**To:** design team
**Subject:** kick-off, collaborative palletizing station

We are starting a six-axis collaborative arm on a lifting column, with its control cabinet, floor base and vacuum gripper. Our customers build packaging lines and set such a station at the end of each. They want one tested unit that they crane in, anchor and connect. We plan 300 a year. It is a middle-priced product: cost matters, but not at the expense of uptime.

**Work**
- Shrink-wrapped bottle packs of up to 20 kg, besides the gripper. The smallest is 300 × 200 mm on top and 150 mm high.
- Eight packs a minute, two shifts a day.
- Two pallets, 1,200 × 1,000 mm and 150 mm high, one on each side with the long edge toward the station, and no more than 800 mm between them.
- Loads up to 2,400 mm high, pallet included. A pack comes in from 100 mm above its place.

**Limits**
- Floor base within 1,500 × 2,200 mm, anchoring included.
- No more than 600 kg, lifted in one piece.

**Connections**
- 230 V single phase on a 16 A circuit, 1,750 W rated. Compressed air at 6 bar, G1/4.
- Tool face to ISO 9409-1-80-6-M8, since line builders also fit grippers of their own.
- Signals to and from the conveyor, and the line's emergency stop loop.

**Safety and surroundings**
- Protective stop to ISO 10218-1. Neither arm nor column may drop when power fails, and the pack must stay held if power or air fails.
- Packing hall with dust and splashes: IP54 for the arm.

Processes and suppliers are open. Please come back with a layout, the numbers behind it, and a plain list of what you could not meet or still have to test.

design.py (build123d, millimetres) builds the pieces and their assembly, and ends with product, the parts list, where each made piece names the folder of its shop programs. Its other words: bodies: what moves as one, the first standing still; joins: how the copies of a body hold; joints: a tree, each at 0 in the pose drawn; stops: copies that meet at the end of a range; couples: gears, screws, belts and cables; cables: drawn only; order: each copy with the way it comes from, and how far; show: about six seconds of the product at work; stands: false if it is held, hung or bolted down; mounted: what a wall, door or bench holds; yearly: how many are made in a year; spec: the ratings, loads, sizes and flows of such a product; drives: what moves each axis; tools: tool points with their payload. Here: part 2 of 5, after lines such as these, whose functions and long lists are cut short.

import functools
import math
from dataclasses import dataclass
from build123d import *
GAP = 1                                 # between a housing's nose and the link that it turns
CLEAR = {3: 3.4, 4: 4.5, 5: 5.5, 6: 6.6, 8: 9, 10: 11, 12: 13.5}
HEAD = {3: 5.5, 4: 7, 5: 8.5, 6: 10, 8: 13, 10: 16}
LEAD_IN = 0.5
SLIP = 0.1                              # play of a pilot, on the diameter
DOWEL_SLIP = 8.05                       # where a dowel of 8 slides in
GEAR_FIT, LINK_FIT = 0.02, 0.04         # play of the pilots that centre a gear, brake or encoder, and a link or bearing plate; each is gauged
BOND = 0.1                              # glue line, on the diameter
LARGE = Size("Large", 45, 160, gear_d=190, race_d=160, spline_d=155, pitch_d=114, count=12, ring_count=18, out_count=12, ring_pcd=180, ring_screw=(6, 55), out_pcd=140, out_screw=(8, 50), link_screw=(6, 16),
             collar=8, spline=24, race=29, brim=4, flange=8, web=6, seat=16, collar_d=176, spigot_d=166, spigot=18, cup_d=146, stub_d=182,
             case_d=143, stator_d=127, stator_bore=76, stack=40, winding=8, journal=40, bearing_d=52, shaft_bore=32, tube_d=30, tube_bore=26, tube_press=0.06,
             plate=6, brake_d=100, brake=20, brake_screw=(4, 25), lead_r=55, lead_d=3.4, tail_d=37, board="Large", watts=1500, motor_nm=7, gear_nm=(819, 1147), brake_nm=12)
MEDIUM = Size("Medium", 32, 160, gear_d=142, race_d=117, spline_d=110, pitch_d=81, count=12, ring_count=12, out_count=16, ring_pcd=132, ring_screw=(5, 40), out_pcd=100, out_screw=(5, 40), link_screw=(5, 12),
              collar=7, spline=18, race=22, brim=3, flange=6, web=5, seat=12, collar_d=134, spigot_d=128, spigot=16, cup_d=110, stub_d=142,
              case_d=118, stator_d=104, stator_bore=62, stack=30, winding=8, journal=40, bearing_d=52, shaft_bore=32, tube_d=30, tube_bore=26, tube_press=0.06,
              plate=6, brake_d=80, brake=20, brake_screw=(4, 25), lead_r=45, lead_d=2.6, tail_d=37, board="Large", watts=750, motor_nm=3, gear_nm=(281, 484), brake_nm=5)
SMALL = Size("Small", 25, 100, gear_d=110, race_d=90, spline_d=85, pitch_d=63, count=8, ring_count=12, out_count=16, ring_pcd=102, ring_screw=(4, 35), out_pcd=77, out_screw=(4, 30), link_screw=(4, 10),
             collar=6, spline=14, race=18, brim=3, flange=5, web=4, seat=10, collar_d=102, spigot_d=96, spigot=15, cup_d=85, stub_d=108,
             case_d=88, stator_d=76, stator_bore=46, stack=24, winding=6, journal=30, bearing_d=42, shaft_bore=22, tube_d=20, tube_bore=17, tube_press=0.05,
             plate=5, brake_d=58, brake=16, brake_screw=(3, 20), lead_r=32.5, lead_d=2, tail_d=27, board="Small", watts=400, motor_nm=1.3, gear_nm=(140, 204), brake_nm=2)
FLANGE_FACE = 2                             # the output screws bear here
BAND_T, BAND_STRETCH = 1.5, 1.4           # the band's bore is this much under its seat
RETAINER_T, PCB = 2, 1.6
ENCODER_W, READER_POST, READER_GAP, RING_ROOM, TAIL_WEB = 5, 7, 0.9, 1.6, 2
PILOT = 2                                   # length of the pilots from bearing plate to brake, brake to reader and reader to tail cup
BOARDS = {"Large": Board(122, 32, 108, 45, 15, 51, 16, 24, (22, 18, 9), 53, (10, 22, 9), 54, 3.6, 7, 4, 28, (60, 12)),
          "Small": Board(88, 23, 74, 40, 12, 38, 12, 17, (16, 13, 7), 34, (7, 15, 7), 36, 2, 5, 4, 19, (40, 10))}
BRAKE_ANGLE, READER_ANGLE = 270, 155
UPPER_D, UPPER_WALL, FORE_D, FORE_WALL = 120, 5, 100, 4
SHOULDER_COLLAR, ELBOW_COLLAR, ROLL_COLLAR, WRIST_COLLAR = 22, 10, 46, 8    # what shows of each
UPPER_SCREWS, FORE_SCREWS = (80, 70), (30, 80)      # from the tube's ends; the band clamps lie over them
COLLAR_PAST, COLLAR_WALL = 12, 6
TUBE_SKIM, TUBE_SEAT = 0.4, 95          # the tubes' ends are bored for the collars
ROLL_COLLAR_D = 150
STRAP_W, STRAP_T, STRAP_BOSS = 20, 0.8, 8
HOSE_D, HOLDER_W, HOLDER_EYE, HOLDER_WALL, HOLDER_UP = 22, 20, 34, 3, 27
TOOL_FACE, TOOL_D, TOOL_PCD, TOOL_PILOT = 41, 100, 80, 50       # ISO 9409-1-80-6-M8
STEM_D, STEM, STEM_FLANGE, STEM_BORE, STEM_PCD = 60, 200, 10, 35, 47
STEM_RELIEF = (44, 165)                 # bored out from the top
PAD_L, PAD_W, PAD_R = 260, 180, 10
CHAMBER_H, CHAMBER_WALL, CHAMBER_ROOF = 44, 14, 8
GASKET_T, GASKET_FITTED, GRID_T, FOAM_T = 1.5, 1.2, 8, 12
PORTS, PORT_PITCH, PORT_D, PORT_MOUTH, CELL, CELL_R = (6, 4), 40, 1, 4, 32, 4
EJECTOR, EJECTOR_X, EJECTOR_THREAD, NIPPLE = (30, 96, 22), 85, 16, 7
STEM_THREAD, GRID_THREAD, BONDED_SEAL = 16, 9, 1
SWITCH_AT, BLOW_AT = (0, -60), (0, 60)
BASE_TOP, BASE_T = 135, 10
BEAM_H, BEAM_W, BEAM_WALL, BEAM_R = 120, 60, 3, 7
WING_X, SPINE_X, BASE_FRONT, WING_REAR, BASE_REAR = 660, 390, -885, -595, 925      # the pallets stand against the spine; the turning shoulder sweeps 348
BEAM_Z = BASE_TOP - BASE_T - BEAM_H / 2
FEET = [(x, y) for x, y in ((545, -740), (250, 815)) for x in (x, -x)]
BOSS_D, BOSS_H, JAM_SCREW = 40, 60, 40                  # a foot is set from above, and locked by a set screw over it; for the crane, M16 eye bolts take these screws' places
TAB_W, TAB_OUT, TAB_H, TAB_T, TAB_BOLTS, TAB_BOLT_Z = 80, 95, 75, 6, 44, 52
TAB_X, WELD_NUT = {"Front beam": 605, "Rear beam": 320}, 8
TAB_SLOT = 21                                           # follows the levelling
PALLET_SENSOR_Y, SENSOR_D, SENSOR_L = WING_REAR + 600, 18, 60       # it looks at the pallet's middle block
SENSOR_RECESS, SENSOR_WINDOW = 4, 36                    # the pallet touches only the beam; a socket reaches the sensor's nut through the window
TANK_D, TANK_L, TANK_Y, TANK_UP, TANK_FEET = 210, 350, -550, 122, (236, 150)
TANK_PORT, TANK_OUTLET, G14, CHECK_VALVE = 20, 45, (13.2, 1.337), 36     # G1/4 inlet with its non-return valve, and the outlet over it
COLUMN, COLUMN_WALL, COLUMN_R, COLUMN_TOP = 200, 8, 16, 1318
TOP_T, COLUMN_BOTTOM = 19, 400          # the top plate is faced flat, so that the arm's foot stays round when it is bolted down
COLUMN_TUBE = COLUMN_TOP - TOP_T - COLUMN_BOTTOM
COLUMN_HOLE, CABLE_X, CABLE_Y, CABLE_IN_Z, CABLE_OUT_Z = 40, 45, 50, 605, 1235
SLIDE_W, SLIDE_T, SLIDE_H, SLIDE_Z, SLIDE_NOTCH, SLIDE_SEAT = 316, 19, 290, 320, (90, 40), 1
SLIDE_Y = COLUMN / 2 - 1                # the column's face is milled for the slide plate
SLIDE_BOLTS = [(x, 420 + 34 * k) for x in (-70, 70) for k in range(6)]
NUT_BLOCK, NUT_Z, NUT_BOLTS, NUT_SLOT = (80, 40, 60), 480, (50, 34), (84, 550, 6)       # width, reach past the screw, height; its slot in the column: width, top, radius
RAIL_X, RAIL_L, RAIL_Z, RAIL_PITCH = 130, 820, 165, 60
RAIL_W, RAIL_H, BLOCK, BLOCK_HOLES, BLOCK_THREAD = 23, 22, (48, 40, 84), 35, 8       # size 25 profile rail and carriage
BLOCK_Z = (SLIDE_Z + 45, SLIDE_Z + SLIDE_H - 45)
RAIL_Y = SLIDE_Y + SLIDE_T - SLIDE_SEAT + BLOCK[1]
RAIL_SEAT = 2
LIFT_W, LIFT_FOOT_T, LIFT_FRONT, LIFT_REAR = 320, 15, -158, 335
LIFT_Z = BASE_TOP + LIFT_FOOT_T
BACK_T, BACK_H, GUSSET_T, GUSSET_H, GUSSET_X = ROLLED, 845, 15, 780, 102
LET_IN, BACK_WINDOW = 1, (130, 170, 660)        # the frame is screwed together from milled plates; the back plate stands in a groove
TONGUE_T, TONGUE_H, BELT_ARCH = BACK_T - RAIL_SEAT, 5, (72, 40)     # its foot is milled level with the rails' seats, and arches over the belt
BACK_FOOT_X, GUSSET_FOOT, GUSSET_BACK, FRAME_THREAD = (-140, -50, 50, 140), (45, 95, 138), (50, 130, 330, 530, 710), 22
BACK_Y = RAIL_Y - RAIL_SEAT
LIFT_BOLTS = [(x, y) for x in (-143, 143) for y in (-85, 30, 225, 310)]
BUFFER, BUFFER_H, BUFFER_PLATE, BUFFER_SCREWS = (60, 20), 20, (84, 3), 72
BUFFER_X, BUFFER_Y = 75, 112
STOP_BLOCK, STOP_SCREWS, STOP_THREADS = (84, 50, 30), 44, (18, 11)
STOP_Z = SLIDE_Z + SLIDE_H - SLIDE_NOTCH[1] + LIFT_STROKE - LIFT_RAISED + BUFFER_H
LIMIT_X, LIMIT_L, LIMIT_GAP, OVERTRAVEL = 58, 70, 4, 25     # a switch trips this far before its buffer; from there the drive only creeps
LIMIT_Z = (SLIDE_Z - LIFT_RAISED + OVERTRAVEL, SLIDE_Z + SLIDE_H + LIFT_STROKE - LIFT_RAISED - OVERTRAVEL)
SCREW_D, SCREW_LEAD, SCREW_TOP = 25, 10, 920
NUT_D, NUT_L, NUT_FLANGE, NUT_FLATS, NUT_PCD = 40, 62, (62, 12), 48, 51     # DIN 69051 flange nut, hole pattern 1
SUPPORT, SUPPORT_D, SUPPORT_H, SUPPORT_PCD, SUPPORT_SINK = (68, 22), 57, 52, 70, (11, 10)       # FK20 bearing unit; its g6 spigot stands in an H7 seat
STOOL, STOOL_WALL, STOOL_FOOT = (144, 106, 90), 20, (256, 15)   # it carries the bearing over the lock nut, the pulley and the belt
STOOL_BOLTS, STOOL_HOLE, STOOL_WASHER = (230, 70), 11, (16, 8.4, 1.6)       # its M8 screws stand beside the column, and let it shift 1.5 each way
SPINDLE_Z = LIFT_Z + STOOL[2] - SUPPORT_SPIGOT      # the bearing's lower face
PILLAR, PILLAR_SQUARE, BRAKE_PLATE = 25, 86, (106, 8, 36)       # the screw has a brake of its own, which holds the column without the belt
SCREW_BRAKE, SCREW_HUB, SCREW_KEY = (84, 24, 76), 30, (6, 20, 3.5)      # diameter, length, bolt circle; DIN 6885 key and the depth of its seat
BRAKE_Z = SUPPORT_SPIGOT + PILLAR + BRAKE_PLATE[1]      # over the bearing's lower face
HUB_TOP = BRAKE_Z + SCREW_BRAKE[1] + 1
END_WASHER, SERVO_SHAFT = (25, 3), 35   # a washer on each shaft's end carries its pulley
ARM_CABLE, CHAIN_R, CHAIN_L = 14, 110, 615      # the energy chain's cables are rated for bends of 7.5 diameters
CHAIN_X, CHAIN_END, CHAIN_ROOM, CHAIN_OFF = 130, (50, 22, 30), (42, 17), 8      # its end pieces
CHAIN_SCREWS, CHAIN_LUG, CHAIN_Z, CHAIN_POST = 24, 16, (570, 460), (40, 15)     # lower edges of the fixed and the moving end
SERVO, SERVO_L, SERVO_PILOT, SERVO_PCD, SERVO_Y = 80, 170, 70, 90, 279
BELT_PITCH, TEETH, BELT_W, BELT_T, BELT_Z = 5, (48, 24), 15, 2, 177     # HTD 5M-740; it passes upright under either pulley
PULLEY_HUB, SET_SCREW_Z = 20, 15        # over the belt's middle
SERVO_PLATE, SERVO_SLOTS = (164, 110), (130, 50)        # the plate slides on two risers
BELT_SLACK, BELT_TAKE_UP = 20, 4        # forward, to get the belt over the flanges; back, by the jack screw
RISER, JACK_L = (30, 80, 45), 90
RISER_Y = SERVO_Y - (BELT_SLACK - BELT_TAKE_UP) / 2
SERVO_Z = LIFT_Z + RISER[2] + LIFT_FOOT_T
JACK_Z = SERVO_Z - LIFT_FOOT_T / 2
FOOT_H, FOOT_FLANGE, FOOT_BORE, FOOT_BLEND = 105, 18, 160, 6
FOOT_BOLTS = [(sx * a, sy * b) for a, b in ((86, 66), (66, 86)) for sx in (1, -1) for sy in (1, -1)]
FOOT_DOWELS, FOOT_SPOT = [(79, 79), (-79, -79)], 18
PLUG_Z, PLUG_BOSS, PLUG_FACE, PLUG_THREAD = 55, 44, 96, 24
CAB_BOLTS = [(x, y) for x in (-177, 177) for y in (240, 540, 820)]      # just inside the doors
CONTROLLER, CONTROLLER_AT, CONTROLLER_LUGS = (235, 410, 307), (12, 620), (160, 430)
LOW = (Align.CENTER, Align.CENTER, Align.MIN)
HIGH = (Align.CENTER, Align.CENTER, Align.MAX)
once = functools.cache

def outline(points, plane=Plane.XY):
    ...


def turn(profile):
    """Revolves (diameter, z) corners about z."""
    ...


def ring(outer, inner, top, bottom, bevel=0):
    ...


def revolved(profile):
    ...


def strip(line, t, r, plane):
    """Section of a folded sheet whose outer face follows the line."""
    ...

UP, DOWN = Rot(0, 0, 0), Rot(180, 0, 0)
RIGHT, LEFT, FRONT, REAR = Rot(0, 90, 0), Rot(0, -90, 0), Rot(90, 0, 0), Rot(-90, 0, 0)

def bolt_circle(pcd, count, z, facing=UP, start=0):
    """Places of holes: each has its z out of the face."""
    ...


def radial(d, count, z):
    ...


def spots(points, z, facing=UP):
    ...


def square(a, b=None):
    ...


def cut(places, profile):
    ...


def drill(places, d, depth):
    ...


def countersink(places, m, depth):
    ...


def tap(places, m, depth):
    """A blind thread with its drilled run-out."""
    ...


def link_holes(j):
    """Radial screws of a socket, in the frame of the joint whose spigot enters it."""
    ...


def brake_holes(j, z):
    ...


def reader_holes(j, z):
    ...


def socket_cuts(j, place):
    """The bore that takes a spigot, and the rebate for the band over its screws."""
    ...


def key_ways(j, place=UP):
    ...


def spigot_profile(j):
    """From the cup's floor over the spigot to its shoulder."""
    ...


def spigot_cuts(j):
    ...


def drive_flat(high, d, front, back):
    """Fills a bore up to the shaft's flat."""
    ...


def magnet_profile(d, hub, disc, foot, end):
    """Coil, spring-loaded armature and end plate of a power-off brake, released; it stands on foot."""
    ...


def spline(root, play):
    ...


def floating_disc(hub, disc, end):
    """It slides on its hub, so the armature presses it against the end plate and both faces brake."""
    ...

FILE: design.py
def encoder_reader(j):
    """Its board lies between the two rings, in an aluminium housing that takes the screws' load; the wrist's is notched for the brake's screws."""
    z, outer, pilot, inner = -READER_POST, j.reader_d - GEAR_FIT, j.reader_pilot - GEAR_FIT, j.ring_d + RING_ROOM
    m = j.brake_screw[0]
    with BuildPart() as reader:
        turn([(inner, PILOT), (pilot, PILOT, -0.3), (pilot, 0), (outer, 0), (outer, z - PCB, -0.3), (j.tube_d + 4, z - PCB), (j.tube_d + 4, z), (inner, z)])
        drill(reader_holes(j, z - PCB), CLEAR[3], READER_POST + PCB)
        if j is SMALL:
            drill(brake_holes(j, -m - 0.5), HEAD[m] + 1, m + 0.5)
    return reader.part


STUD, STANDOFF_TAP = 5, 7


def standoff(length):
    """M3, male and female."""
    with BuildPart() as post:
        with BuildSketch():
            RegularPolygon(2.5, 6, major_radius=False)
        extrude(amount=length)
        Cylinder(1.5, STUD, align=HIGH)
        drill([Pos(0, 0, length)], 3, STANDOFF_TAP)
    return post.part


def plug(size):
    """A keyed plug and its soldered socket, drawn as one block"""
    length, width, height = size
    with BuildPart() as body:
        Box(length, width, height, align=LOW)
        chamfer(body.edges().filter_by(Axis.X).group_by(Axis.Z)[-1].sort_by(Axis.Y)[-1], height / 4)
    return body.part


def bus_places(j):
    b = BOARDS[j.board]
    return [Rot(0, 0, angle) * Pos(b.bus_r + b.bus_plug[0] / 2, 0, j.z_board - PCB) * DOWN for angle in (180, 0)]


def motor_plug_place(j):
    return Rot(0, 0, 90) * Pos(BOARDS[j.board].motor_r, 0, j.z_board - PCB) * DOWN


def signal_places(j):
    return [Rot(0, 0, angle) * Pos(BOARDS[j.board].signal_r, 0, j.z_board - PCB) * DOWN for angle in (BRAKE_ANGLE, READER_ANGLE)]


# ---------------------------------------------------------------- arm tubes, collars and foot
def tube_holes(d, z):
    return radial(d, 4, z)


def tube_seat(d, wall):
    return d - 2 * wall + 2 * TUBE_SKIM


def arm_tube_profile(d, wall, length):
    seat, bore = tube_seat(d, wall), d - 2 * wall
    return [(seat, length, -LEAD_IN), (d, length, -0.3), (d, 0, -0.3), (seat, 0, -LEAD_IN), (seat, TUBE_SEAT), (bore, TUBE_SEAT + 1), (bore, length - TUBE_SEAT - 1), (seat, length - TUBE_SEAT)]


def arm_tube(d, wall, length, screws):
    with BuildPart() as tube:
        turn(arm_tube_profile(d, wall, length))
        countersink(tube_holes(d, screws[0]) + tube_holes(d, length - screws[1]), 5, wall + 0.5)
    return tube.part


def collar_profile(j, rim_d, shown, tube_d, wall, screws):
    """A collar: its spigot enters a stub toward +z, its tail is bonded and screwed in a tube."""
    z, tail = GAP - shown, tube_seat(tube_d, wall) - 2 * BOND
    end, bore = z - screws - COLLAR_PAST, tube_d - 2 * wall - 2 * COLLAR_WALL
    throat = [(bore, end, -LEAD_IN), (bore, min(FLANGE_FACE - 0.3 * (j.cup_d - bore), -1))]
    return [*spigot_profile(j), (rim_d, GAP, -LEAD_IN), (rim_d, GAP - 0.45 * shown, round(0.4 * shown)), (tube_d + 1, z), (tail, z), (tail, end, -1), *throat]


COLLARS = {"Shoulder": (LARGE, LARGE.stub_d, SHOULDER_COLLAR, UPPER_D, UPPER_WALL, UPPER_SCREWS[0]),
           "Elbow": (MEDIUM, MEDIUM.collar_d + 2, ELBOW_COLLAR, UPPER_D, UPPER_WALL, UPPER_SCREWS[1]),
           "Wrist": (SMALL, SMALL.stub_d - 2, WRIST_COLLAR, FORE_D, FORE_WALL, FORE_SCREWS[1])}


def tail_holes(j, rim_d, shown, tube_d, wall, screws):
    return tube_holes(tube_seat(tube_d, wall), GAP - shown - screws)


def collar(*sizes):
    j = sizes[0]
    with BuildPart() as sleeve:
        turn(collar_profile(*sizes))
        spigot_cuts(j)
        drill(tail_holes(*sizes), 5, COLLAR_WALL + 1)
    return sleeve.part


def socket_profile(j):
    """From the bore's floor over the mouth to the end of the band's rebate."""
    deep, neck = GAP + j.spigot + 0.5, j.stub_d - 2 * BAND_T
    return [(j.spigot_d, deep), (j.spigot_d, GAP, -LEAD_IN), (neck, GAP), (neck, GAP + j.spigot - 1)]


def roll_collar_profile():
    z, tail = GAP + ROLL_COLLAR, tube_seat(FORE_D, FORE_WALL) - 2 * BOND
    end, bore, floor = z + FORE_SCREWS[0] + 3 * COLLAR_PAST, FORE_D - 2 * FORE_WALL - 2 * COLLAR_WALL, GAP + MEDIUM.spigot
    return [*socket_profile(MEDIUM), (ROLL_COLLAR_D, floor - 1, -1), (ROLL_COLLAR_D, z - 10, 4), (FORE_D + 1, z), (tail, z), (tail, end, -1), (bore, end, -LEAD_IN),
            (bore, z - 8), (MEDIUM.spigot_d - 6, z - 18), (MEDIUM.spigot_d - 6, floor + 0.5)]


def roll_collar_holes():
    return tube_holes(tube_seat(FORE_D, FORE_WALL), GAP + ROLL_COLLAR + FORE_SCREWS[0])


@once
def make_roll_collar():
    with BuildPart() as sleeve:
        turn(roll_collar_profile())
        countersink(link_holes(MEDIUM), MEDIUM.link_screw[0], (MEDIUM.stub_d - MEDIUM.spigot_d) / 2)
        key_ways(MEDIUM)
        drill(roll_collar_holes(), 5, COLLAR_WALL + 1)
    return sleeve.part


CONNECTOR = 82
FOOT_MOUTH = Pos(0, 0, FOOT_H + GAP) * DOWN
FOOT_PLUG = Pos(PLUG_FACE, 0, PLUG_Z) * RIGHT


def foot_skin(stock=0, boss=PLUG_FACE):
    """Square flange, drafted body and the boss for the arm's connector."""
    lean = math.tan(math.radians(1.5))
    with BuildPart() as skin:
        with BuildSketch(Plane.XY.offset(-stock)):
            RectangleRounded(COLUMN + 2 * stock * lean, COLUMN + 2 * stock * lean, COLUMN_R + stock * lean)
        extrude(amount=FOOT_FLANGE + stock, taper=1.5)
        turn([(0, FOOT_FLANGE), (LARGE.stub_d + 4 + 2 * FOOT_BLEND + 1, FOOT_FLANGE), (LARGE.stub_d + 4, FOOT_FLANGE, FOOT_BLEND), (LARGE.stub_d, FOOT_H + stock), (0, FOOT_H + stock)])
        with BuildSketch(Plane.YZ.offset(FOOT_BORE / 2)):
            add(outline([(-PLUG_BOSS / 2 - 2, FOOT_FLANGE), (PLUG_BOSS / 2 + 2, FOOT_FLANGE), (PLUG_BOSS / 2, PLUG_Z + PLUG_BOSS / 2, 18), (-PLUG_BOSS / 2, PLUG_Z + PLUG_BOSS / 2, 18)]))
        extrude(amount=boss - FOOT_BORE / 2)
    return skin.part


@once
def make_foot():
    with BuildPart() as foot:
        add(foot_skin())
        drill([Pos(0, 0, FOOT_H)], FOOT_BORE, FOOT_H)
        with Locations((PLUG_FACE, 0, FOOT_FLANGE)):
            Box(20, 2 * PLUG_BOSS, FOOT_H, align=(Align.MIN, Align.CENTER, Align.MIN), mode=Mode.SUBTRACT)
        socket_cuts(LARGE, FOOT_MOUTH)
        countersink([FOOT_MOUTH * p for p in link_holes(LARGE)], LARGE.link_screw[0], (LARGE.stub_d - LARGE.spigot_d) / 2)
        drill(spots(FOOT_BOLTS, FOOT_FLANGE + 2), FOOT_SPOT, 4)
        drill(spots(FOOT_BOLTS, FOOT_FLANGE), CLEAR[10], FOOT_FLANGE)
        drill(spots(FOOT_DOWELS, FOOT_FLANGE), DOWEL_SLIP, FOOT_FLANGE)
        drill([FOOT_PLUG], PLUG_THREAD, PLUG_FACE - FOOT_BORE / 2 + 2)
    return foot.part


@once
def make_arm_connector():
    return revolved([(0, -12), (PLUG_THREAD, -12), (PLUG_THREAD, 0), (40, 0, -1), (40, 12), (34, 12), (34, 20), (42, 20, -2), (42, 48, -2), (36, 48), (34, 70), (24, CONNECTOR), (0, CONNECTOR)])


# ---------------------------------------------------------------- hose clamps
def strap(d):
    """A band clamp with a tapped boss on its back and a screw housing at its side."""
    with BuildPart() as clamp:
        Cylinder(d / 2 + STRAP_T, STRAP_W)
        with Locations(RIGHT):
            Cylinder(8, d / 2 + STRAP_BOSS, align=LOW)
        with Locations(Rot(0, 0, 70) * Pos(d / 2 + 4, 0, 0)):
            Box(9, 22, 12)
        Cylinder(d / 2, STRAP_W, mode=Mode.SUBTRACT)
        drill([strap_top(d)], 5, STRAP_BOSS - 1)
    return clamp.part


def strap_top(d):
    return Pos(d / 2 + STRAP_BOSS, 0, 0) * RIGHT


HOLDER_FLOOR = 4


@once
def make_hose_holder():
    """An eye for the hose and its air tubes; the screw is reached through its crown."""
    outer = HOLDER_EYE / 2 + HOLDER_WALL
    with BuildPart() as holder:
        with BuildSketch(Plane.YZ):
            with Locations((0, HOLDER_UP)):
                Circle(outer)
            Trapezoid(30, HOLDER_UP - 9, 95, align=(Align.CENTER, Align.MIN))
            with Locations((0, HOLDER_UP)):
                Circle(HOLDER_EYE / 2, mode=Mode.SUBTRACT)
        extrude(amount=HOLDER_W / 2, both=True)
        drill([Pos(0, 0, HOLDER_UP + outer)], HEAD[5] + 1.5, HOLDER_UP + outer - HOLDER_FLOOR)
        drill([Pos(0, 0, HOLDER_FLOOR)], CLEAR[5], HOLDER_FLOOR)
    return holder.part


# ---------------------------------------------------------------- tool flange and gripper; z points down the tool
TOOL_FLOOR = TOOL_FACE - 16


def tool_flange_profile():
    top = GAP + SMALL.spigot
    return [*socket_profile(SMALL), (SMALL.stub_d, top - 1), (SMALL.stub_d, TOOL_FLOOR - 3), (TOOL_D, TOOL_FLOOR + 1), (TOOL_D, TOOL_FACE, -1), (TOOL_PILOT, TOOL_FACE, -LEAD_IN), (TOOL_PILOT, TOOL_FACE - 7),
            (20, TOOL_FACE - 7), (20, TOOL_FLOOR), (SMALL.spigot_d - 4, TOOL_FLOOR), (SMALL.spigot_d - 4, top + 0.5)]


def tool_holes(z):
    return bolt_circle(TOOL_PCD, 6, z, start=30)


def tool_dowel(z):
    return bolt_circle(TOOL_PCD, 1, z)


@once
def make_tool_flange():
    with BuildPart() as flange:
        turn(tool_flange_profile())
        countersink(link_holes(SMALL), SMALL.link_screw[0], (SMALL.stub_d - SMALL.spigot_d) / 2)
        key_ways(SMALL)
        drill(tool_holes(TOOL_FACE), 8, TOOL_FACE - TOOL_FLOOR)
        drill(tool_dowel(TOOL_FACE), 8, TOOL_FACE - TOOL_FLOOR)
    return flange.part


def stem_profile():
    wide, deep = STEM_RELIEF
    return [(wide, -5, -LEAD_IN), (TOOL_PILOT - SLIP, -5, -LEAD_IN), (TOOL_PILOT - SLIP, 0), (TOOL_D, 0, -LEAD_IN), (TOOL_D, STEM_FLANGE, -LEAD_IN), (STEM_D, STEM_FLANGE, 2),
            (STEM_D, STEM + 2, -LEAD_IN), (STEM_BORE, STEM + 2, -LEAD_IN), (STEM_BORE, deep + 5), (wide, deep)]


def stem_holes(z):
    return bolt_circle(STEM_PCD, 6, z)


@once
def make_stem():
    with BuildPart() as stem:
        turn(stem_profile())
        drill(tool_holes(STEM_FLANGE), CLEAR[8], STEM_FLANGE)
        drill(tool_dowel(STEM_FLANGE), DOWEL_SLIP, STEM_FLANGE)
        tap(stem_holes(STEM + 2), 6, STEM_THREAD)
    return stem.part


GRID_SCREWS = [(x, y) for x in (-120, -40, 40, 120) for y in (-(PAD_W - CHAMBER_WALL) / 2, (PAD_W - CHAMBER_WALL) / 2)] + [(s * (PAD_L - CHAMBER_WALL) / 2, 0) for s in (-1, 1)]
GRID_PORTS = [((i - (PORTS[0] - 1) / 2) * PORT_PITCH, (k - (PORTS[1] - 1) / 2) * PORT_PITCH) for i in range(PORTS[0]) for k in range(PORTS[1])]
EJECTORS = [(-EJECTOR_X, 0), (EJECTOR_X, 0)]
POCKET = (PAD_L - 2 * CHAMBER_WALL, PAD_W - 2 * CHAMBER_WALL, 12)


@once
def make_chamber():
    """Vacuum chamber, open toward the grid plate."""
    with BuildPart() as chamber:
        with BuildSketch():
            RectangleRounded(PAD_L, PAD_W, PAD_R)
        extrude(amount=CHAMBER_H)
        with BuildSketch(Plane.XY.offset(CHAMBER_ROOF)):
            RectangleRounded(*POCKET)
        extrude(amount=CHAMBER_H, mode=Mode.SUBTRACT)
        drill([DOWN], STEM_D + SLIP, 2)
        drill(stem_holes(CHAMBER_ROOF), CLEAR[6], CHAMBER_ROOF)
        drill(spots(EJECTORS, CHAMBER_ROOF), EJECTOR_THREAD, CHAMBER_ROOF)
        drill(spots([SWITCH_AT, BLOW_AT], CHAMBER_ROOF), 10, CHAMBER_ROOF)
        tap(spots(GRID_SCREWS, CHAMBER_H), 5, GRID_THREAD)
    return chamber.part


def pad_sheet(t):
    with BuildSketch() as shape:
        RectangleRounded(PAD_L, PAD_W, PAD_R)
    extrude(shape.sketch, amount=t)


@once
def make_gasket():
    with BuildPart() as gasket:
        pad_sheet(GASKET_T)
        with BuildSketch():
            RectangleRounded(*POCKET)
        extrude(amount=GASKET_T, mode=Mode.SUBTRACT)
        drill(spots(GRID_SCREWS, GASKET_T), CLEAR[5], GASKET_T)
    return gasket.part


@once
def make_grid_plate():
    """Each port is a throttle of 6 l/min: with six cells left open the others still hold 1090 N at 0.6 bar."""
    with BuildPart() as grid:
        pad_sheet(GRID_T)
        cut(spots(GRID_PORTS, GRID_T), [(0, 0), (PORT_MOUTH, 0), (PORT_MOUTH, -PORT_MOUTH), (PORT_D, -PORT_MOUTH - 0.3 * (PORT_MOUTH - PORT_D)), (PORT_D, -GRID_T), (0, -GRID_T)])
        countersink(spots(GRID_SCREWS, GRID_T), 5, GRID_T)
    return grid.part


@once
def make_foam_pad():
    with BuildPart() as pad:
        pad_sheet(FOAM_T)
        with BuildSketch():
            with Locations(*GRID_PORTS):
                RectangleRounded(CELL, CELL, CELL_R)
        extrude(amount=FOAM_T, mode=Mode.SUBTRACT)
    return pad.part


@once
def make_ejector():
    """It is screwed in by its vacuum port; a flap behind this keeps the vacuum when the air fails."""
    high = EJECTOR[2]
    with BuildPart() as ejector:
        Box(*EJECTOR, align=LOW)
        Cylinder(EJECTOR_THREAD / 2, NIPPLE, align=HIGH)
        with Locations((0, 25, high)):
            Cylinder(7, 14, align=LOW)
        with Locations((0, -22, high)):
            Cylinder(10, 10, align=LOW)
        drill([Pos(0, 0, -NIPPLE) * DOWN], 11, high)
    return ejector.part


@once
def make_blow_off_fitting():
    return revolved([(6, -NIPPLE), (10, -NIPPLE), (10, 0), (15, 0), (15, 20, -1), (6, 20)])


@once
def make_bonded_seal():
    return revolved(ring(11, 6, BONDED_SEAL, 0))


@once
def make_vacuum_switch():
    with BuildPart() as switch:
        Cylinder(5, NIPPLE, align=HIGH)
        Cylinder(8, 6, align=LOW)
        with Locations((0, 0, 6)):
            Box(30, 30, 25, align=LOW)
    return switch.part


@once
def make_valve():
    """Twin solenoid valve for grip and blow-off, on its mounting lug."""
    with BuildPart() as valve:
        Box(56, 26, HOLDER_FLOOR, align=LOW)
        with Locations((-19, 0, 0), (19, 0, 0)):
            Box(22, 26, 34, align=LOW)
        drill([Pos(0, 0, HOLDER_FLOOR)], CLEAR[5], HOLDER_FLOOR)
    return valve.part


# ---------------------------------------------------------------- floor base
HALF = BEAM_W / 2
BEAMS = {"Front beam": (2 * (WING_X - HALF), 1, 1), "Wing end": (WING_REAR - BASE_FRONT - BEAM_W, 1, 1), "Wing beam": (WING_X - HALF - SPINE_X, 1, 0),
         "Side beam": (BASE_REAR - BASE_FRONT - 3 * HALF, 0, 1), "Rear beam": (2 * (SPINE_X - HALF), 1, 1), "Cross beam": (2 * (SPINE_X - BEAM_W), 0, 0)}       # length on the axis, mitred ends
SIDE_BEAM_Y = (BASE_REAR + BASE_FRONT + HALF) / 2
VENT_D, SENSOR_WAY, SENSOR_WAY_AT = 6, 16, (-110, 76)


def tab_holes(x):
    return [Pos(s * x + e * TAB_BOLTS / 2, -HALF, TAB_BOLT_Z - BEAM_Z) * FRONT for s in (-1, 1) for e in (-1, 1)]


def beam_holes(name):
    """Diameter, thread pitch and places. A beam lies along x with its outer face toward -y; each has a vent for welding"""
    sensor = PALLET_SENSOR_Y - SIDE_BEAM_Y
    return {"Front beam": [(CLEAR[10], 0, tab_holes(TAB_X["Front beam"]))], "Rear beam": [(CLEAR[10], 0, tab_holes(TAB_X["Rear beam"]))],
            "Side beam": [(SENSOR_WINDOW, 0, [Pos(sensor, -HALF, 0) * FRONT]), (SENSOR_D, 1, [Pos(sensor, HALF, 0) * REAR])]}.get(name, []) + [(VENT_D, 0, [Pos(0, HALF, 0) * REAR])]


def beam(name):
    length, start, end = BEAMS[name]
    with BuildPart() as tube:
        with BuildSketch(Plane.YZ):
            RectangleRounded(BEAM_W, BEAM_H, BEAM_R)
            RectangleRounded(BEAM_W - 2 * BEAM_WALL, BEAM_H - 2 * BEAM_WALL, BEAM_R - BEAM_WALL, mode=Mode.SUBTRACT)
        extrude(amount=length, both=True)
        plan = [(-length / 2 - start * BEAM_W, -BEAM_W), (length / 2 + end * BEAM_W, -BEAM_W), (length / 2 - end * BEAM_W, BEAM_W), (-length / 2 + start * BEAM_W, BEAM_W)]
        extrude(outline(plan), amount=BEAM_H, both=True, mode=Mode.INTERSECT)
        for d, _, places in beam_holes(name):
            drill(places, d, BEAM_WALL + 0.5)
    return tube.part


TANK_BOLTS = [(x, TANK_Y + y) for x, y in square(*TANK_FEET)]
BASE_TAPS = {10: LIFT_BOLTS, 8: CAB_BOLTS + TANK_BOLTS}


@once
def make_base_plate():
    right = [(WING_X, BASE_FRONT, 3), (WING_X, WING_REAR, 3), (SPINE_X, WING_REAR, 5), (SPINE_X, BASE_REAR, 3)]
    with BuildPart() as plate:
        extrude(outline(right + [(-x, y, r) for x, y, r in right[::-1]]), amount=BASE_T)
        drill(spots([SENSOR_WAY_AT], BASE_T), SENSOR_WAY, BASE_T)
        drill(spots(FEET, BASE_T), 18, BASE_T)
        for m, points in BASE_TAPS.items():
            drill(spots(points, BASE_T), m, BASE_T)
    return plate.part


def boss_profile():
    return [(16, BOSS_H), (BOSS_D, BOSS_H, -1), (BOSS_D, 0, -1), (16, 0)]


@once
def make_foot_boss():
    return revolved(boss_profile())


FOOT_TOP = BASE_TOP - JAM_SCREW


@once
def make_levelling_foot():
    with BuildPart() as foot:
        turn([(0, 0), (70, 0), (70, 6), (26, 16), (16, 16), (16, FOOT_TOP, -1), (0, FOOT_TOP)])
        key_socket(16, FOOT_TOP, 8)
    return foot.part


TAB_LINE, TAB_BEND = [(0, TAB_H), (0, 0), (-TAB_OUT, 0)], 8
TAB_HOLES = [Pos(e * TAB_BOLTS / 2, -TAB_T, TAB_BOLT_Z) * FRONT for e in (-1, 1)]


@once
def make_anchor_tab():
    with BuildPart() as tab:
        extrude(strip(TAB_LINE, TAB_T, TAB_BEND, Plane.YZ), amount=TAB_W / 2, both=True)
        with BuildSketch(*[Plane(p) for p in TAB_HOLES]):
            SlotOverall(TAB_SLOT, CLEAR[10], rotation=90)
        extrude(amount=-TAB_T, mode=Mode.SUBTRACT)
        drill([Pos(0, 30 - TAB_OUT, TAB_T)], CLEAR[12], TAB_T)
    return tab.part


def grommet(hole, wall):
    """A rubber bush, a little larger than its hole."""
    return revolved([(hole - 5, 2, -0.5), (hole + 6, 2, -1), (hole + 6, 0), (hole + 0.5, 0), (hole + 0.5, -wall - 1, -0.6), (hole - 5, -wall - 1, -0.5)])


def sensor(length):
    """M18 x 1 barrel; it looks along +z from z = 0."""
    return revolved([(0, 0), (SENSOR_D, 0, -1), (SENSOR_D, -length, -1), (0, -length)])


TANK_INLET = Pos(0, TANK_L / 2 + TANK_PORT, TANK_UP) * REAR


@once
def make_check_valve():
    return revolved([(0, -10), (G14[0], -10), (G14[0], 0), (19, 0), (19, CHECK_VALVE - 10, -1), (15, CHECK_VALVE - 10), (15, CHECK_VALVE, -1), (0, CHECK_VALVE)])


@once
def make_air_tank():
    dome = 55
    with BuildPart() as tank:
        with BuildSketch(Plane.XY.offset(TANK_UP)):
            with BuildLine():
                Line((TANK_D / 2, dome - TANK_L / 2), (TANK_D / 2, TANK_L / 2 - dome))
                EllipticalCenterArc((0, TANK_L / 2 - dome), TANK_D / 2, dome, start_angle=0, arc_size=90)
                Line((0, TANK_L / 2), (0, -TANK_L / 2))
                EllipticalCenterArc((0, dome - TANK_L / 2), TANK_D / 2, dome, start_angle=270, arc_size=90)
            make_face()
        revolve(axis=Axis((0, 0, TANK_UP), (0, 1, 0)))
        with Locations(Pos(0, 0, TANK_UP) * FRONT):
            Cylinder(12, TANK_L + 2 * TANK_PORT)
        with Locations(TANK_INLET * Pos(0, -TANK_OUTLET, 0)):
            Cylinder(9, 2 * TANK_PORT, align=HIGH)
        drill([TANK_INLET], G14[0], 14)
        with Locations(*[(0, s * TANK_FEET[1] / 2, 0) for s in (-1, 1)]):
            Box(TANK_FEET[0] + 24, 30, 4, align=LOW)
            Box(140, 4, 50, align=LOW)
        drill(spots(square(*TANK_FEET), 4), CLEAR[8], 4)
    return tank.part


# ---------------------------------------------------------------- lift frame and drive
def support_holes(z):
    return bolt_circle(SUPPORT_PCD, 4, z, start=45)

def servo_holes(z):
    return bolt_circle(SERVO_PCD, 4, z, start=45)


CHAIN_Y = SLIDE_Y - CHAIN_OFF - CHAIN_END[1] / 2        # of the moving end
FIXED_Y = CHAIN_Y - 2 * CHAIN_R
POST_AT = Pos(CHAIN_X - CHAIN_END[0] / 2 - CHAIN_OFF, FIXED_Y + (CHAIN_POST[0] - CHAIN_END[1]) / 2, LIFT_Z) * Rot(0, 0, -90)      # edgewise, beside the chain
POST_H = CHAIN_Z[0] + CHAIN_END[2] + CHAIN_LUG - LIFT_Z
POST_SCREWS = [(s * 11, -CHAIN_POST[1] / 2) for s in (-1, 1)]
GROOVE_Y, BACK_GROOVE = RAIL_Y + TONGUE_T / 2, TONGUE_T + SLIP
FRAME_SCREWS = [*((x, GROOVE_Y) for x in BACK_FOOT_X), *((s * GUSSET_X, BACK_Y + BACK_T + y) for s in (-1, 1) for y in GUSSET_FOOT), *(tuple((POST_AT * Pos(x, y)).position)[:2] for x, y in POST_SCREWS)]
SERVO_BOLTS = [(x, RISER_Y + y) for x, y in square(*SERVO_SLOTS)]
LOWER_BUFFERS = spots([(s * BUFFER_X, BUFFER_Y) for s in (-1, 1)], 0)


def buffer_holes(z):
    return spots([(s * BUFFER_SCREWS / 2, 0) for s in (-1, 1)], z)


def lift_foot_taps():
    return {10: spots(SERVO_BOLTS, LIFT_FOOT_T), 8: spots(square(*STOOL_BOLTS), LIFT_FOOT_T), 5: [buffer * p for buffer in LOWER_BUFFERS for p in buffer_holes(LIFT_FOOT_T)]}


@once
def make_lift_foot():
    with BuildPart() as plate:
        with BuildSketch():
            with Locations((0, (LIFT_FRONT + LIFT_REAR) / 2)):
                RectangleRounded(LIFT_W, LIFT_REAR - LIFT_FRONT, 8)
        extrude(amount=LIFT_FOOT_T)
        drill(spots(LIFT_BOLTS, LIFT_FOOT_T), CLEAR[10], LIFT_FOOT_T)
        drill(spots([SENSOR_WAY_AT], LIFT_FOOT_T), SENSOR_WAY, LIFT_FOOT_T)
        with Locations((0, GROOVE_Y, LIFT_FOOT_T)):
            Box(LIFT_W, BACK_GROOVE, LET_IN, align=HIGH, mode=Mode.SUBTRACT)
        countersink(spots(FRAME_SCREWS, 0, DOWN), 8, LIFT_FOOT_T)
        for m, places in lift_foot_taps().items():
            drill(places, m, LIFT_FOOT_T)
    return plate.part


STOOL_TAPS = support_holes(STOOL[2]) + spots(square(PILLAR_SQUARE), STOOL[2])


@once
def make_bearing_stool():
    """Open to the front and the rear, for the belt and for a spanner on the lock nut."""
    (wide, long, high), (span, foot) = STOOL, STOOL_FOOT
    inner = wide / 2 - STOOL_WALL
    right = [(inner, high - STOOL_WALL), (inner, 0), (span / 2, 0), (span / 2, foot), (wide / 2, foot), (wide / 2, high)]
    with BuildPart() as stool:
        extrude(outline(right + [(-x, z) for x, z in right[::-1]], Plane.XZ), amount=long / 2, both=True)
        cut([Pos(0, 0, high)], [(0, 0), (SUPPORT_D + 2 * LEAD_IN, 0), (SUPPORT_D, -LEAD_IN), (SUPPORT_D, -STOOL_WALL), (0, -STOOL_WALL)])
        drill(STOOL_TAPS, 6, STOOL_WALL)
        drill(spots(square(*STOOL_BOLTS), foot), STOOL_HOLE, foot)
    return stool.part


RISER_HOLES = spots([(0, s * SERVO_SLOTS[1] / 2) for s in (-1, 1)], RISER[2])


@once
def make_servo_riser():
    with BuildPart() as bar:
        Box(*RISER, align=LOW)
        drill(RISER_HOLES, CLEAR[10], RISER[2])
    return bar.part


@once
def make_servo_plate():
    with BuildPart() as plate:
        with BuildSketch():
            RectangleRounded(*SERVO_PLATE, 8)
            Circle(SERVO_PILOT / 2 + 0.3, mode=Mode.SUBTRACT)
            with Locations(*square(*SERVO_SLOTS)):
                SlotCenterToCenter(BELT_SLACK + BELT_TAKE_UP, CLEAR[10], rotation=90, mode=Mode.SUBTRACT)
        extrude(amount=LIFT_FOOT_T)
        drill(servo_holes(LIFT_FOOT_T), 5, LIFT_FOOT_T)
    return plate.part


RAIL_HOLES = [20 + k * RAIL_PITCH for k in range(RAIL_L // RAIL_PITCH + 1)]
BACK_RAIL_HOLES = [(s * RAIL_X, RAIL_Z - LIFT_Z + up) for s in (-1, 1) for up in RAIL_HOLES]
BACK_STOP_HOLES = [(s * STOP_SCREWS / 2, STOP_Z + STOP_BLOCK[2] / 2 - LIFT_Z) for s in (-1, 1)]
BACK_LIMITS = [(LIMIT_X, z - LIFT_Z) for z in LIMIT_Z]
BACK_CLAMP_HOLES = [(s * 30, y) for s in (-1, 1) for y in (130, 740)]      # hold it on the machine's table
BACK_EARTH, BACK_JACK = (0, 700), (0, JACK_Z - LIFT_Z)
BACK_GUSSET_HOLES = [(s * GUSSET_X, up) for s in (-1, 1) for up in GUSSET_BACK]
BACK_EDGE_TAPS = [Pos(x, -LET_IN, TONGUE_T / 2) * FRONT for x in BACK_FOOT_X]
RAIL_GROOVE = RAIL_W + 0.2


def back_blank(stock=0):
    w, (wide, low, high) = LIFT_W / 2, BACK_WINDOW
    right = [(BELT_ARCH[0] / 2, BELT_ARCH[1], 5), (BELT_ARCH[0] / 2, -LET_IN - stock, 0), (w, -LET_IN - stock, 0), (w, BACK_H, 0)]
    with BuildPart() as blank:
        extrude(outline(right + [(-x, y, r) for x, y, r in right[::-1]]), amount=BACK_T)
        extrude(outline([(-wide / 2, low, 30), (wide / 2, low, 30), (wide / 2, high, 30), (-wide / 2, high, 30)]), amount=BACK_T, mode=Mode.SUBTRACT)
    return blank.part


@once
def make_back_plate():
    """Lying flat, rail side up."""
    with BuildPart() as plate:
        add(back_blank())
        with Locations((-RAIL_X, -LET_IN, BACK_T), (RAIL_X, -LET_IN, BACK_T)):
            Box(RAIL_GROOVE, BACK_H + LET_IN, RAIL_SEAT, align=(Align.CENTER, Align.MIN, Align.MAX), mode=Mode.SUBTRACT)
        with Locations((0, -LET_IN, BACK_T)):
            Box(LIFT_W, TONGUE_H + LET_IN, RAIL_SEAT, align=(Align.CENTER, Align.MIN, Align.MAX), mode=Mode.SUBTRACT)
        tap(BACK_EDGE_TAPS, 8, FRAME_THREAD + 1)
        countersink(spots(BACK_GUSSET_HOLES, BACK_T), 8, BACK_T)
        drill(spots(BACK_RAIL_HOLES, BACK_T), 6, BACK_T)
        drill(spots(BACK_STOP_HOLES, BACK_T), CLEAR[8], BACK_T)
        drill(spots(BACK_CLAMP_HOLES, BACK_T), CLEAR[6], BACK_T)
        drill(spots(BACK_LIMITS, BACK_T), SENSOR_D, BACK_T)
        drill(spots([BACK_EARTH], BACK_T), 5, BACK_T)
        drill(spots([BACK_JACK], BACK_T), 10, BACK_T)
    return plate.part


GUSSET_TAPS = [Pos(y, 0, GUSSET_T / 2) * FRONT for y in GUSSET_FOOT] + [Pos(0, up, GUSSET_T / 2) * LEFT for up in GUSSET_BACK]
GUSSET_CLAMP_HOLES = [(70, 25), (25, 430), (25, 630)]      # hold it on the machine's table


def gusset_blank(stock=0):
    deep = LIFT_REAR - BACK_Y - BACK_T - 5
    with BuildPart() as blank:
        extrude(outline([(-stock, -stock), (deep, -stock), (deep, 40), (30, GUSSET_H), (-stock, GUSSET_H)]), amount=GUSSET_T)
        extrude(outline([(42, 50, 10), (deep - 32, 50, 10), (54, 460, 5), (42, 460, 5)]), amount=GUSSET_T, mode=Mode.SUBTRACT)
    return blank.part


@once
def make_gusset():
    with BuildPart() as plate:
        add(gusset_blank())
        tap(GUSSET_TAPS, 8, FRAME_THREAD)
        drill(spots(GUSSET_CLAMP_HOLES, GUSSET_T), CLEAR[6], GUSSET_T)
    return plate.part


def chain_holes(up):
    """Of an end piece whose back lies on z = 0, with y up from its lower edge."""
    return spots([(s * CHAIN_SCREWS / 2, CHAIN_END[2] + CHAIN_LUG / 2) for s in (-1, 1)], up)


FIXED_END = POST_AT * Pos(0, 0, CHAIN_Z[0] - LIFT_Z) * Rot(0, 0, 180) * FRONT
MOVING_END = Pos(CHAIN_X, SLIDE_Y, CHAIN_Z[1]) * FRONT
POST_TAPS = [POST_AT.inverse() * FIXED_END * p for p in chain_holes(0)]


@once
def make_chain_post():
    with BuildPart() as post:
        Box(*CHAIN_POST, POST_H, align=(Align.CENTER, Align.MAX, Align.MIN))
        tap(spots(POST_SCREWS, 0, DOWN), 8, FRAME_THREAD)
        drill(POST_TAPS, 5, CHAIN_POST[1])
    return post.part


def chain_end(lug, eye, room):
    """The leads pass its eye. The eye stands at one edge of the lug."""
    long, on_lug = CHAIN_END[2], (Align.CENTER, Align.MIN, Align.MIN)
    with BuildPart() as end:
        Box(lug, long + CHAIN_LUG, CHAIN_OFF - 3, align=on_lug)
        with Locations(((eye[0] - lug) / 2, 0, 0)):
            Box(eye[0], long, CHAIN_OFF + eye[1], align=on_lug)
            with Locations((0, 0, CHAIN_OFF + (eye[1] - room[1]) / 2)):
                Box(room[0], long, room[1], align=on_lug, mode=Mode.SUBTRACT)
        drill(chain_holes(CHAIN_OFF - 3), CLEAR[5], CHAIN_OFF)
    return end.part


def make_energy_chain_moving_part():
    return chain_end(CHAIN_END[0], CHAIN_END[:2], CHAIN_ROOM)


def make_energy_chain_fixed_part():
    """It is held by its narrow side."""
    return chain_end(CHAIN_POST[0], CHAIN_END[1::-1], CHAIN_ROOM[::-1])


STOP_TAPS = [Pos(s * STOP_SCREWS / 2, 0, STOP_BLOCK[2] / 2) * REAR for s in (-1, 1)]
STOP_BUFFER = Pos(0, BUFFER_Y - BACK_Y, 0) * DOWN


@once
def make_stop_block():
    with BuildPart() as block:
        Box(*STOP_BLOCK, align=(Align.CENTER, Align.MAX, Align.MIN))
        tap(STOP_TAPS, 8, STOP_THREADS[0])
        tap([STOP_BUFFER * p for p in buffer_holes(0)], 5, STOP_THREADS[1])
    return block.part


@once
def make_buffer():
    """A rubber bar, bonded on a steel strip."""
    with BuildPart() as buffer:
        Box(*BUFFER, BUFFER_H, align=LOW)
        fillet(buffer.edges().group_by(Axis.Z)[-1], 1)
        Box(BUFFER_PLATE[0], BUFFER[1], BUFFER_PLATE[1], align=LOW)
        drill(buffer_holes(BUFFER_PLATE[1]), CLEAR[5], BUFFER_PLATE[1])
    return buffer.part


def rail_section(play):
    right = [(RAIL_W / 2, 0), (RAIL_W / 2, 8), (RAIL_W / 2 - 3, 11), (RAIL_W / 2 - 3, 14), (RAIL_W / 2, 17), (RAIL_W / 2, RAIL_H - 2), (RAIL_W / 2 - 2, RAIL_H + play)]
    return outline([(x + play, z) for x, z in right] + [(-x - play, z) for x, z in right[::-1]], Plane.XZ)


RAIL_BORE = 9


@once
def make_rail():
    with BuildPart() as rail:
        extrude(rail_section(0), amount=RAIL_L, dir=(0, 1, 0))
        drill(spots([(0, y) for y in RAIL_HOLES], RAIL_H), 11, RAIL_BORE)
        drill(spots([(0, y) for y in RAIL_HOLES], RAIL_H), 7, RAIL_H)
    return rail.part


@once
def make_carriage():
    wide, high, long = BLOCK
    with BuildPart() as block:
        with Locations((0, 0, high)):
            Box(wide, long - 24, high - 5.5, align=HIGH)
        with Locations((0, 0, high - 1)):
            Box(wide - 2, long, high - 6.5, align=HIGH)
        extrude(rail_section(0.05), amount=long, both=True, mode=Mode.SUBTRACT)
        drill(spots(square(BLOCK_HOLES), high), 6, BLOCK_THREAD + 2)
    return block.part


JOURNAL, PULLEY_SEAT, LOCK_NUT, END_THREAD = 20, (17, 19), 10, 16
KEY_AT = Pos(JOURNAL / 2 - SCREW_KEY[2], 0, HUB_TOP - 3 - SCREW_KEY[1] / 2) * RIGHT
SHAFT_END = SERVO_Z - SERVO_SHAFT       # of the servo and of the screw
PULLEY_RECESS = SHAFT_END - BELT_Z + 10     # from a pulley's underside to there


@once
def make_ball_screw():
    """z = 0 is the lower face of its bearing."""
    top, end = SCREW_TOP - SPINDLE_Z, SHAFT_END - SPINDLE_Z
    with BuildPart() as screw:
        turn([(0, top), (SCREW_D, top, -1), (SCREW_D, HUB_TOP), (JOURNAL, HUB_TOP), (JOURNAL, -LOCK_NUT - 3), (PULLEY_SEAT[0], -LOCK_NUT - 3), (PULLEY_SEAT[0], end, -LEAD_IN), (0, end)])
        shaft_flat(PULLEY_SEAT[0], end, -LOCK_NUT - 3 - end)
        add(make_screw_key().moved(KEY_AT), mode=Mode.SUBTRACT)
        drill([Pos(0, 0, end) * DOWN], 6, END_THREAD)
    return screw.part


@once
def make_screw_key():
    wide, long, _ = SCREW_KEY
    with BuildPart() as key:
        with BuildSketch():
            SlotOverall(long, wide)
        extrude(amount=wide)
    return key.part


def screw_brake_holes(z):
    return bolt_circle(SCREW_BRAKE[2], 3, z, DOWN, 90)


@once
def make_screw_brake_magnet():
    """As in a joint, it stands on z = 0 and reaches toward -z."""
    d, long, pcd = SCREW_BRAKE
    with BuildPart() as magnet:
        turn(magnet_profile(d, SCREW_HUB, pcd - 8, 0, -long))
        drill(screw_brake_holes(-long), CLEAR[4], long)
    return magnet.part


@once
def make_screw_brake_disc():
    return floating_disc(SCREW_HUB, SCREW_BRAKE[2] - 8, -SCREW_BRAKE[1])


@once
def make_screw_brake_hub():
    """The lock nut clamps it between the screw's shoulder and the bearing."""
    wide, _, seat = SCREW_KEY
    with BuildPart() as hub:
        with BuildSketch(Plane.XY.offset(BRAKE_Z - HUB_TOP)):
            add(spline(SCREW_HUB, 0))
            Circle((JOURNAL + GEAR_FIT) / 2, mode=Mode.SUBTRACT)
            Rectangle(JOURNAL / 2 + wide - seat + 0.3, wide + GEAR_FIT, align=(Align.MIN, Align.CENTER), mode=Mode.SUBTRACT)
        extrude(amount=HUB_TOP - SUPPORT_H)
    return hub.part


BRAKE_PLATE_TAPS = [DOWN * p for p in screw_brake_holes(-BRAKE_PLATE[1])]


@once
def make_brake_plate():
    side, thick, hole = BRAKE_PLATE
    with BuildPart() as plate:
        with BuildSketch():
            RectangleRounded(side, side, 10)
            Circle(hole / 2, mode=Mode.SUBTRACT)
        extrude(amount=thick)
        drill(spots(square(PILLAR_SQUARE), thick), CLEAR[6], thick)
        drill(BRAKE_PLATE_TAPS, 4, thick)
    return plate.part


@once
def make_pillar():
    """M6, male and female."""
    with BuildPart() as post:
        with BuildSketch():
            RegularPolygon(5, 6, major_radius=False)
        extrude(amount=PILLAR)
        Cylinder(3, 10, align=HIGH)
        drill([Pos(0, 0, PILLAR)], 6, END_THREAD)
    return post.part


@once
def make_end_washer():
    return revolved(ring(END_WASHER[0], CLEAR[6], END_WASHER[1], 0))


def shaft_flat(d, z, length):
    with Locations((d / 2 - 1.5, 0, z)):
        Box(3, d, length, align=(Align.MIN, Align.CENTER, Align.MIN), mode=Mode.SUBTRACT)


def nut_holes(z, facing):
    return [p for start in (-45, 0, 45) for p in bolt_circle(NUT_PCD, 2, z, facing, start)]


@once
def make_ball_nut():
    flange_d, flange = NUT_FLANGE
    with BuildPart() as nut:
        turn([(SCREW_D + SLIP, -flange), (flange_d, -flange), (flange_d, 0), (NUT_D, 0), (NUT_D, NUT_L - flange, -1), (SCREW_D + SLIP, NUT_L - flange)])
        Box(flange_d + 2, NUT_FLATS, 2 * NUT_L, mode=Mode.INTERSECT)
        drill(nut_holes(0, UP), CLEAR[6], flange)
    return nut.part


def support_way(play):
    return [(32 + play, 0), (32 + play, 15), (38 + play, 18), (38 + play, 27), (32 + play, 30), (32 + play, SUPPORT_H)]


@once
def make_support_housing():
    with BuildPart() as body:
        turn([(0, 0), (SUPPORT_D - GEAR_FIT, 0, -1), (SUPPORT_D - GEAR_FIT, SUPPORT_H), (0, SUPPORT_H)])
        with Locations((0, 0, SUPPORT_H)):
            Box(SUPPORT[0], SUPPORT[0], SUPPORT[1], align=HIGH)
        cut([UP], [(0, 0), *support_way(SLIP), (0, SUPPORT_H)])
        drill(support_holes(SUPPORT_H), CLEAR[6], SUPPORT[1])
        drill(support_holes(SUPPORT_H), *SUPPORT_SINK)
    return body.part


@once
def make_support_ring():
    return revolved([(JOURNAL, 0), *support_way(0), (JOURNAL, SUPPORT_H)])


def hex_nut(m, flats, high):
    with BuildPart() as nut:
        with BuildSketch():
            RegularPolygon(flats / 2, 6, major_radius=False)
            Circle(m / 2, mode=Mode.SUBTRACT)
        extrude(amount=high)
    return nut.part


LOCK_FLATS = 30
LOCK_SCREW = Pos(0, -LOCK_FLATS / 2, LOCK_NUT / 2) * FRONT


@once
def make_lock_nut():
    """A set screw locks it; the brass pad under that isn't drawn"""
    with BuildPart() as nut:
        add(hex_nut(JOURNAL, LOCK_FLATS, LOCK_NUT))
        drill([LOCK_SCREW], 5, LOCK_FLATS / 2)
    return nut.part


SERVO_FLANGE = 8


@once
def make_servo_case():
    with BuildPart() as case:
        with BuildSketch():
            RectangleRounded(SERVO, SERVO, 6)
        extrude(amount=SERVO_FLANGE)
        with BuildSketch(Plane.XY.offset(SERVO_FLANGE)) as body:
            Rectangle(SERVO, SERVO)
            chamfer(body.vertices(), 24)
        extrude(amount=SERVO_L - SERVO_FLANGE)
        Cylinder(SERVO_PILOT / 2, 3, align=HIGH)
        cut([UP], [(0, -3), (19.1, -3), (19.1, 20), (40.1, 20), (40.1, 100), (0, 100)])
        drill(servo_holes(SERVO_FLANGE), CLEAR[5], SERVO_FLANGE)
    return case.part


@once
def make_servo_shaft():
    with BuildPart() as shaft:
        turn([(0, -SERVO_SHAFT), (PULLEY_SEAT[1], -SERVO_SHAFT, -LEAD_IN), (PULLEY_SEAT[1], 20.1), (40, 20.1), (40, 99.9), (0, 99.9)])
        shaft_flat(PULLEY_SEAT[1], -SERVO_SHAFT, 30)
        drill([Pos(0, 0, -SERVO_SHAFT) * DOWN], 6, END_THREAD)
    return shaft.part


def pulley_d(teeth):
    return teeth * BELT_PITCH / math.pi - 1.14


def set_screw_place(bore, out):
    """Over the shaft's flat."""
    return Pos(bore / 2 - 1.5 + out, 0, SET_SCREW_Z) * RIGHT


def pulley(teeth, bore):
    d, half, hub = pulley_d(teeth), BELT_W / 2 + 1, bore + 16
    with BuildPart() as wheel:
        with BuildSketch():
            Circle(d / 2)
            with PolarLocations(d / 2 - 0.5, teeth):
                Circle(1.55, mode=Mode.SUBTRACT)
        extrude(amount=half, both=True)
        turn([(0, half), (d + 5, half), (d + 5, half + 1.5), (hub, half + 1.5), (hub, PULLEY_HUB), (0, PULLEY_HUB)])
        turn([(0, -half), (d + 5, -half), (d + 5, -half - 1.5), (0, -half - 1.5)])
        drill([Pos(0, 0, PULLEY_HUB)], bore + 0.03, 2 * PULLEY_HUB)
        drive_flat(bore / 2 - 1.5, 1.2 * bore + 2, PULLEY_HUB, -half - 1.5)
        drill([set_screw_place(bore, 9.5)], 5, 10)
        drill([Pos(0, 0, -half - 1.5) * DOWN], END_WASHER[0] + 1, PULLEY_RECESS)
    return wheel.part


@once
def make_belt():
    """Its teeth aren't drawn"""
    big, small = (pulley_d(teeth) / 2 for teeth in TEETH)
    slant = math.asin((big - small) / SERVO_Y)
    c, s = math.cos(slant), math.sin(slant)
    with BuildPart() as belt:
        for grow, mode in ((BELT_T, Mode.ADD), (0, Mode.SUBTRACT)):
            a, b = big + grow, small + grow
            with BuildSketch():
                with BuildLine():
                    ThreePointArc((a * c, a * s), (0, -a), (-a * c, a * s))
                    Line((-a * c, a * s), (-b * c, SERVO_Y + b * s))
                    ThreePointArc((-b * c, SERVO_Y + b * s), (0, SERVO_Y + b), (b * c, SERVO_Y + b * s))
                    Line((b * c, SERVO_Y + b * s), (a * c, a * s))
                make_face()
            extrude(amount=BELT_W / 2, both=True, mode=mode)
    return belt.part


# ---------------------------------------------------------------- column
COLUMN_HOLES = [*(Pos(s * CABLE_X, COLUMN / 2, CABLE_OUT_Z - COLUMN_BOTTOM) * REAR for s in (-1, 1)),
                Pos(COLUMN / 2, CABLE_Y, CABLE_IN_Z - COLUMN_BOTTOM) * RIGHT]      # for the arm's cable and the air
COLUMN_TAPS = [Pos(x, SLIDE_Y, z - COLUMN_BOTTOM) * REAR for x, z in SLIDE_BOLTS]
COLUMN_PAD = SLIDE_Z + SLIDE_H + 2 - COLUMN_BOTTOM


@once
def make_column_tube():
    """Open below; its rear face is milled flat for the slide plate, and slotted for the nut block"""
    wide, top, r = NUT_SLOT
    with BuildPart() as tube:
        with BuildSketch():
            RectangleRounded(COLUMN, COLUMN, COLUMN_R)
            RectangleRounded(COLUMN - 2 * COLUMN_WALL, COLUMN - 2 * COLUMN_WALL, COLUMN_R - COLUMN_WALL, mode=Mode.SUBTRACT)
        extrude(amount=COLUMN_TUBE)
        with Locations((0, SLIDE_Y, 0)):
            Box(COLUMN, COLUMN_WALL, COLUMN_PAD, align=(Align.CENTER, Align.MIN, Align.MIN), mode=Mode.SUBTRACT)
        slot = [(-wide / 2, 0), (wide / 2, 0), (wide / 2, top - COLUMN_BOTTOM, r), (-wide / 2, top - COLUMN_BOTTOM, r)]
        extrude(outline(slot, Plane.XZ), amount=COLUMN, dir=(0, 1, 0), mode=Mode.SUBTRACT)
        drill(COLUMN_TAPS, 8, COLUMN_WALL)
        drill(COLUMN_HOLES, COLUMN_HOLE, COLUMN_WALL + 0.5)
    return tube.part


@once
def make_top_plate():
    with BuildPart() as plate:
        with BuildSketch():
            RectangleRounded(COLUMN, COLUMN, COLUMN_R)
        extrude(amount=TOP_T)
        drill(spots(FOOT_BOLTS, TOP_T), 10, TOP_T)
        drill(spots(FOOT_DOWELS, TOP_T), 8, TOP_T)
    return plate.part


NUT_BLOCK_TAPS = [Pos(x, SLIDE_Y, NUT_BLOCK[2] / 2 + z) * REAR for x, z in square(*NUT_BOLTS)]
NUT_BORE, NUT_THREADS = NUT_D + 0.2, (15, 24)


@once
def make_nut_block():
    """Milled, and screwed to the slide plate, so that no weld lies between the rails and the nut."""
    wide, front, high = NUT_BLOCK
    with BuildPart() as block:
        with Locations((0, -front, 0)):
            Box(wide, front + SLIDE_Y, high, align=(Align.CENTER, Align.MIN, Align.MIN))
        drill([Pos(0, 0, high)], NUT_BORE, high)
        tap(nut_holes(0, DOWN), 6, NUT_THREADS[0])
        tap(NUT_BLOCK_TAPS, 10, NUT_THREADS[1])
    return block.part


SLIDE_HOLES = [(s * RAIL_X + x, z - SLIDE_Z + y) for s in (-1, 1) for z in BLOCK_Z for x, y in square(BLOCK_HOLES)]
SLIDE_CLAMP_HOLES = [(s * 25, y) for s in (-1, 1) for y in (65, 230)]      # hold it on the machine's table
SLIDE_COLUMN_HOLES = spots([(x, z - SLIDE_Z) for x, z in SLIDE_BOLTS], 0, DOWN)
SLIDE_NUT_HOLES = spots([(x, NUT_Z + NUT_BLOCK[2] / 2 + z - SLIDE_Z) for x, z in square(*NUT_BOLTS)], 0, DOWN)
SLIDE_CHAIN_HOLES = [Pos(CHAIN_X, CHAIN_Z[1] - SLIDE_Z) * p for p in chain_holes(SLIDE_T)]


@once
def make_slide_plate():
    """Joins the column to the four carriages. Its upper notch meets the buffer, its lower one clears the belt"""
    w, (notch, deep) = SLIDE_W / 2, SLIDE_NOTCH
    right = [(notch / 2, deep, 8), (notch / 2, 0, 4), (w, 0, 8), (w, SLIDE_H, 8), (notch / 2, SLIDE_H, 4), (notch / 2, SLIDE_H - deep, 8)]
    with BuildPart() as plate:
        extrude(outline(right + [(-x, y, r) for x, y, r in right[::-1]]), amount=SLIDE_T)
        with Locations(*[(s * (COLUMN + SLIDE_W) / 2, 0, 0) for s in (-1, 1)]):
            Box(SLIDE_W, SLIDE_H, SLIDE_SEAT, align=(Align.CENTER, Align.MIN, Align.MIN), mode=Mode.SUBTRACT)
        drill(spots(SLIDE_HOLES + SLIDE_CLAMP_HOLES, SLIDE_T), CLEAR[6], SLIDE_T)
        countersink(SLIDE_COLUMN_HOLES, 8, SLIDE_T)
        drill(SLIDE_NUT_HOLES, CLEAR[10], SLIDE_T)
        drill(SLIDE_CHAIN_HOLES, 5, SLIDE_T)
    return plate.part


# ---------------------------------------------------------------- cabinet; its sheets are drawn where they stand
CONTROLLER_BOLTS = [(CONTROLLER_AT[0] + x, CONTROLLER_AT[1] + y) for x, y in square(*CONTROLLER_LUGS)]
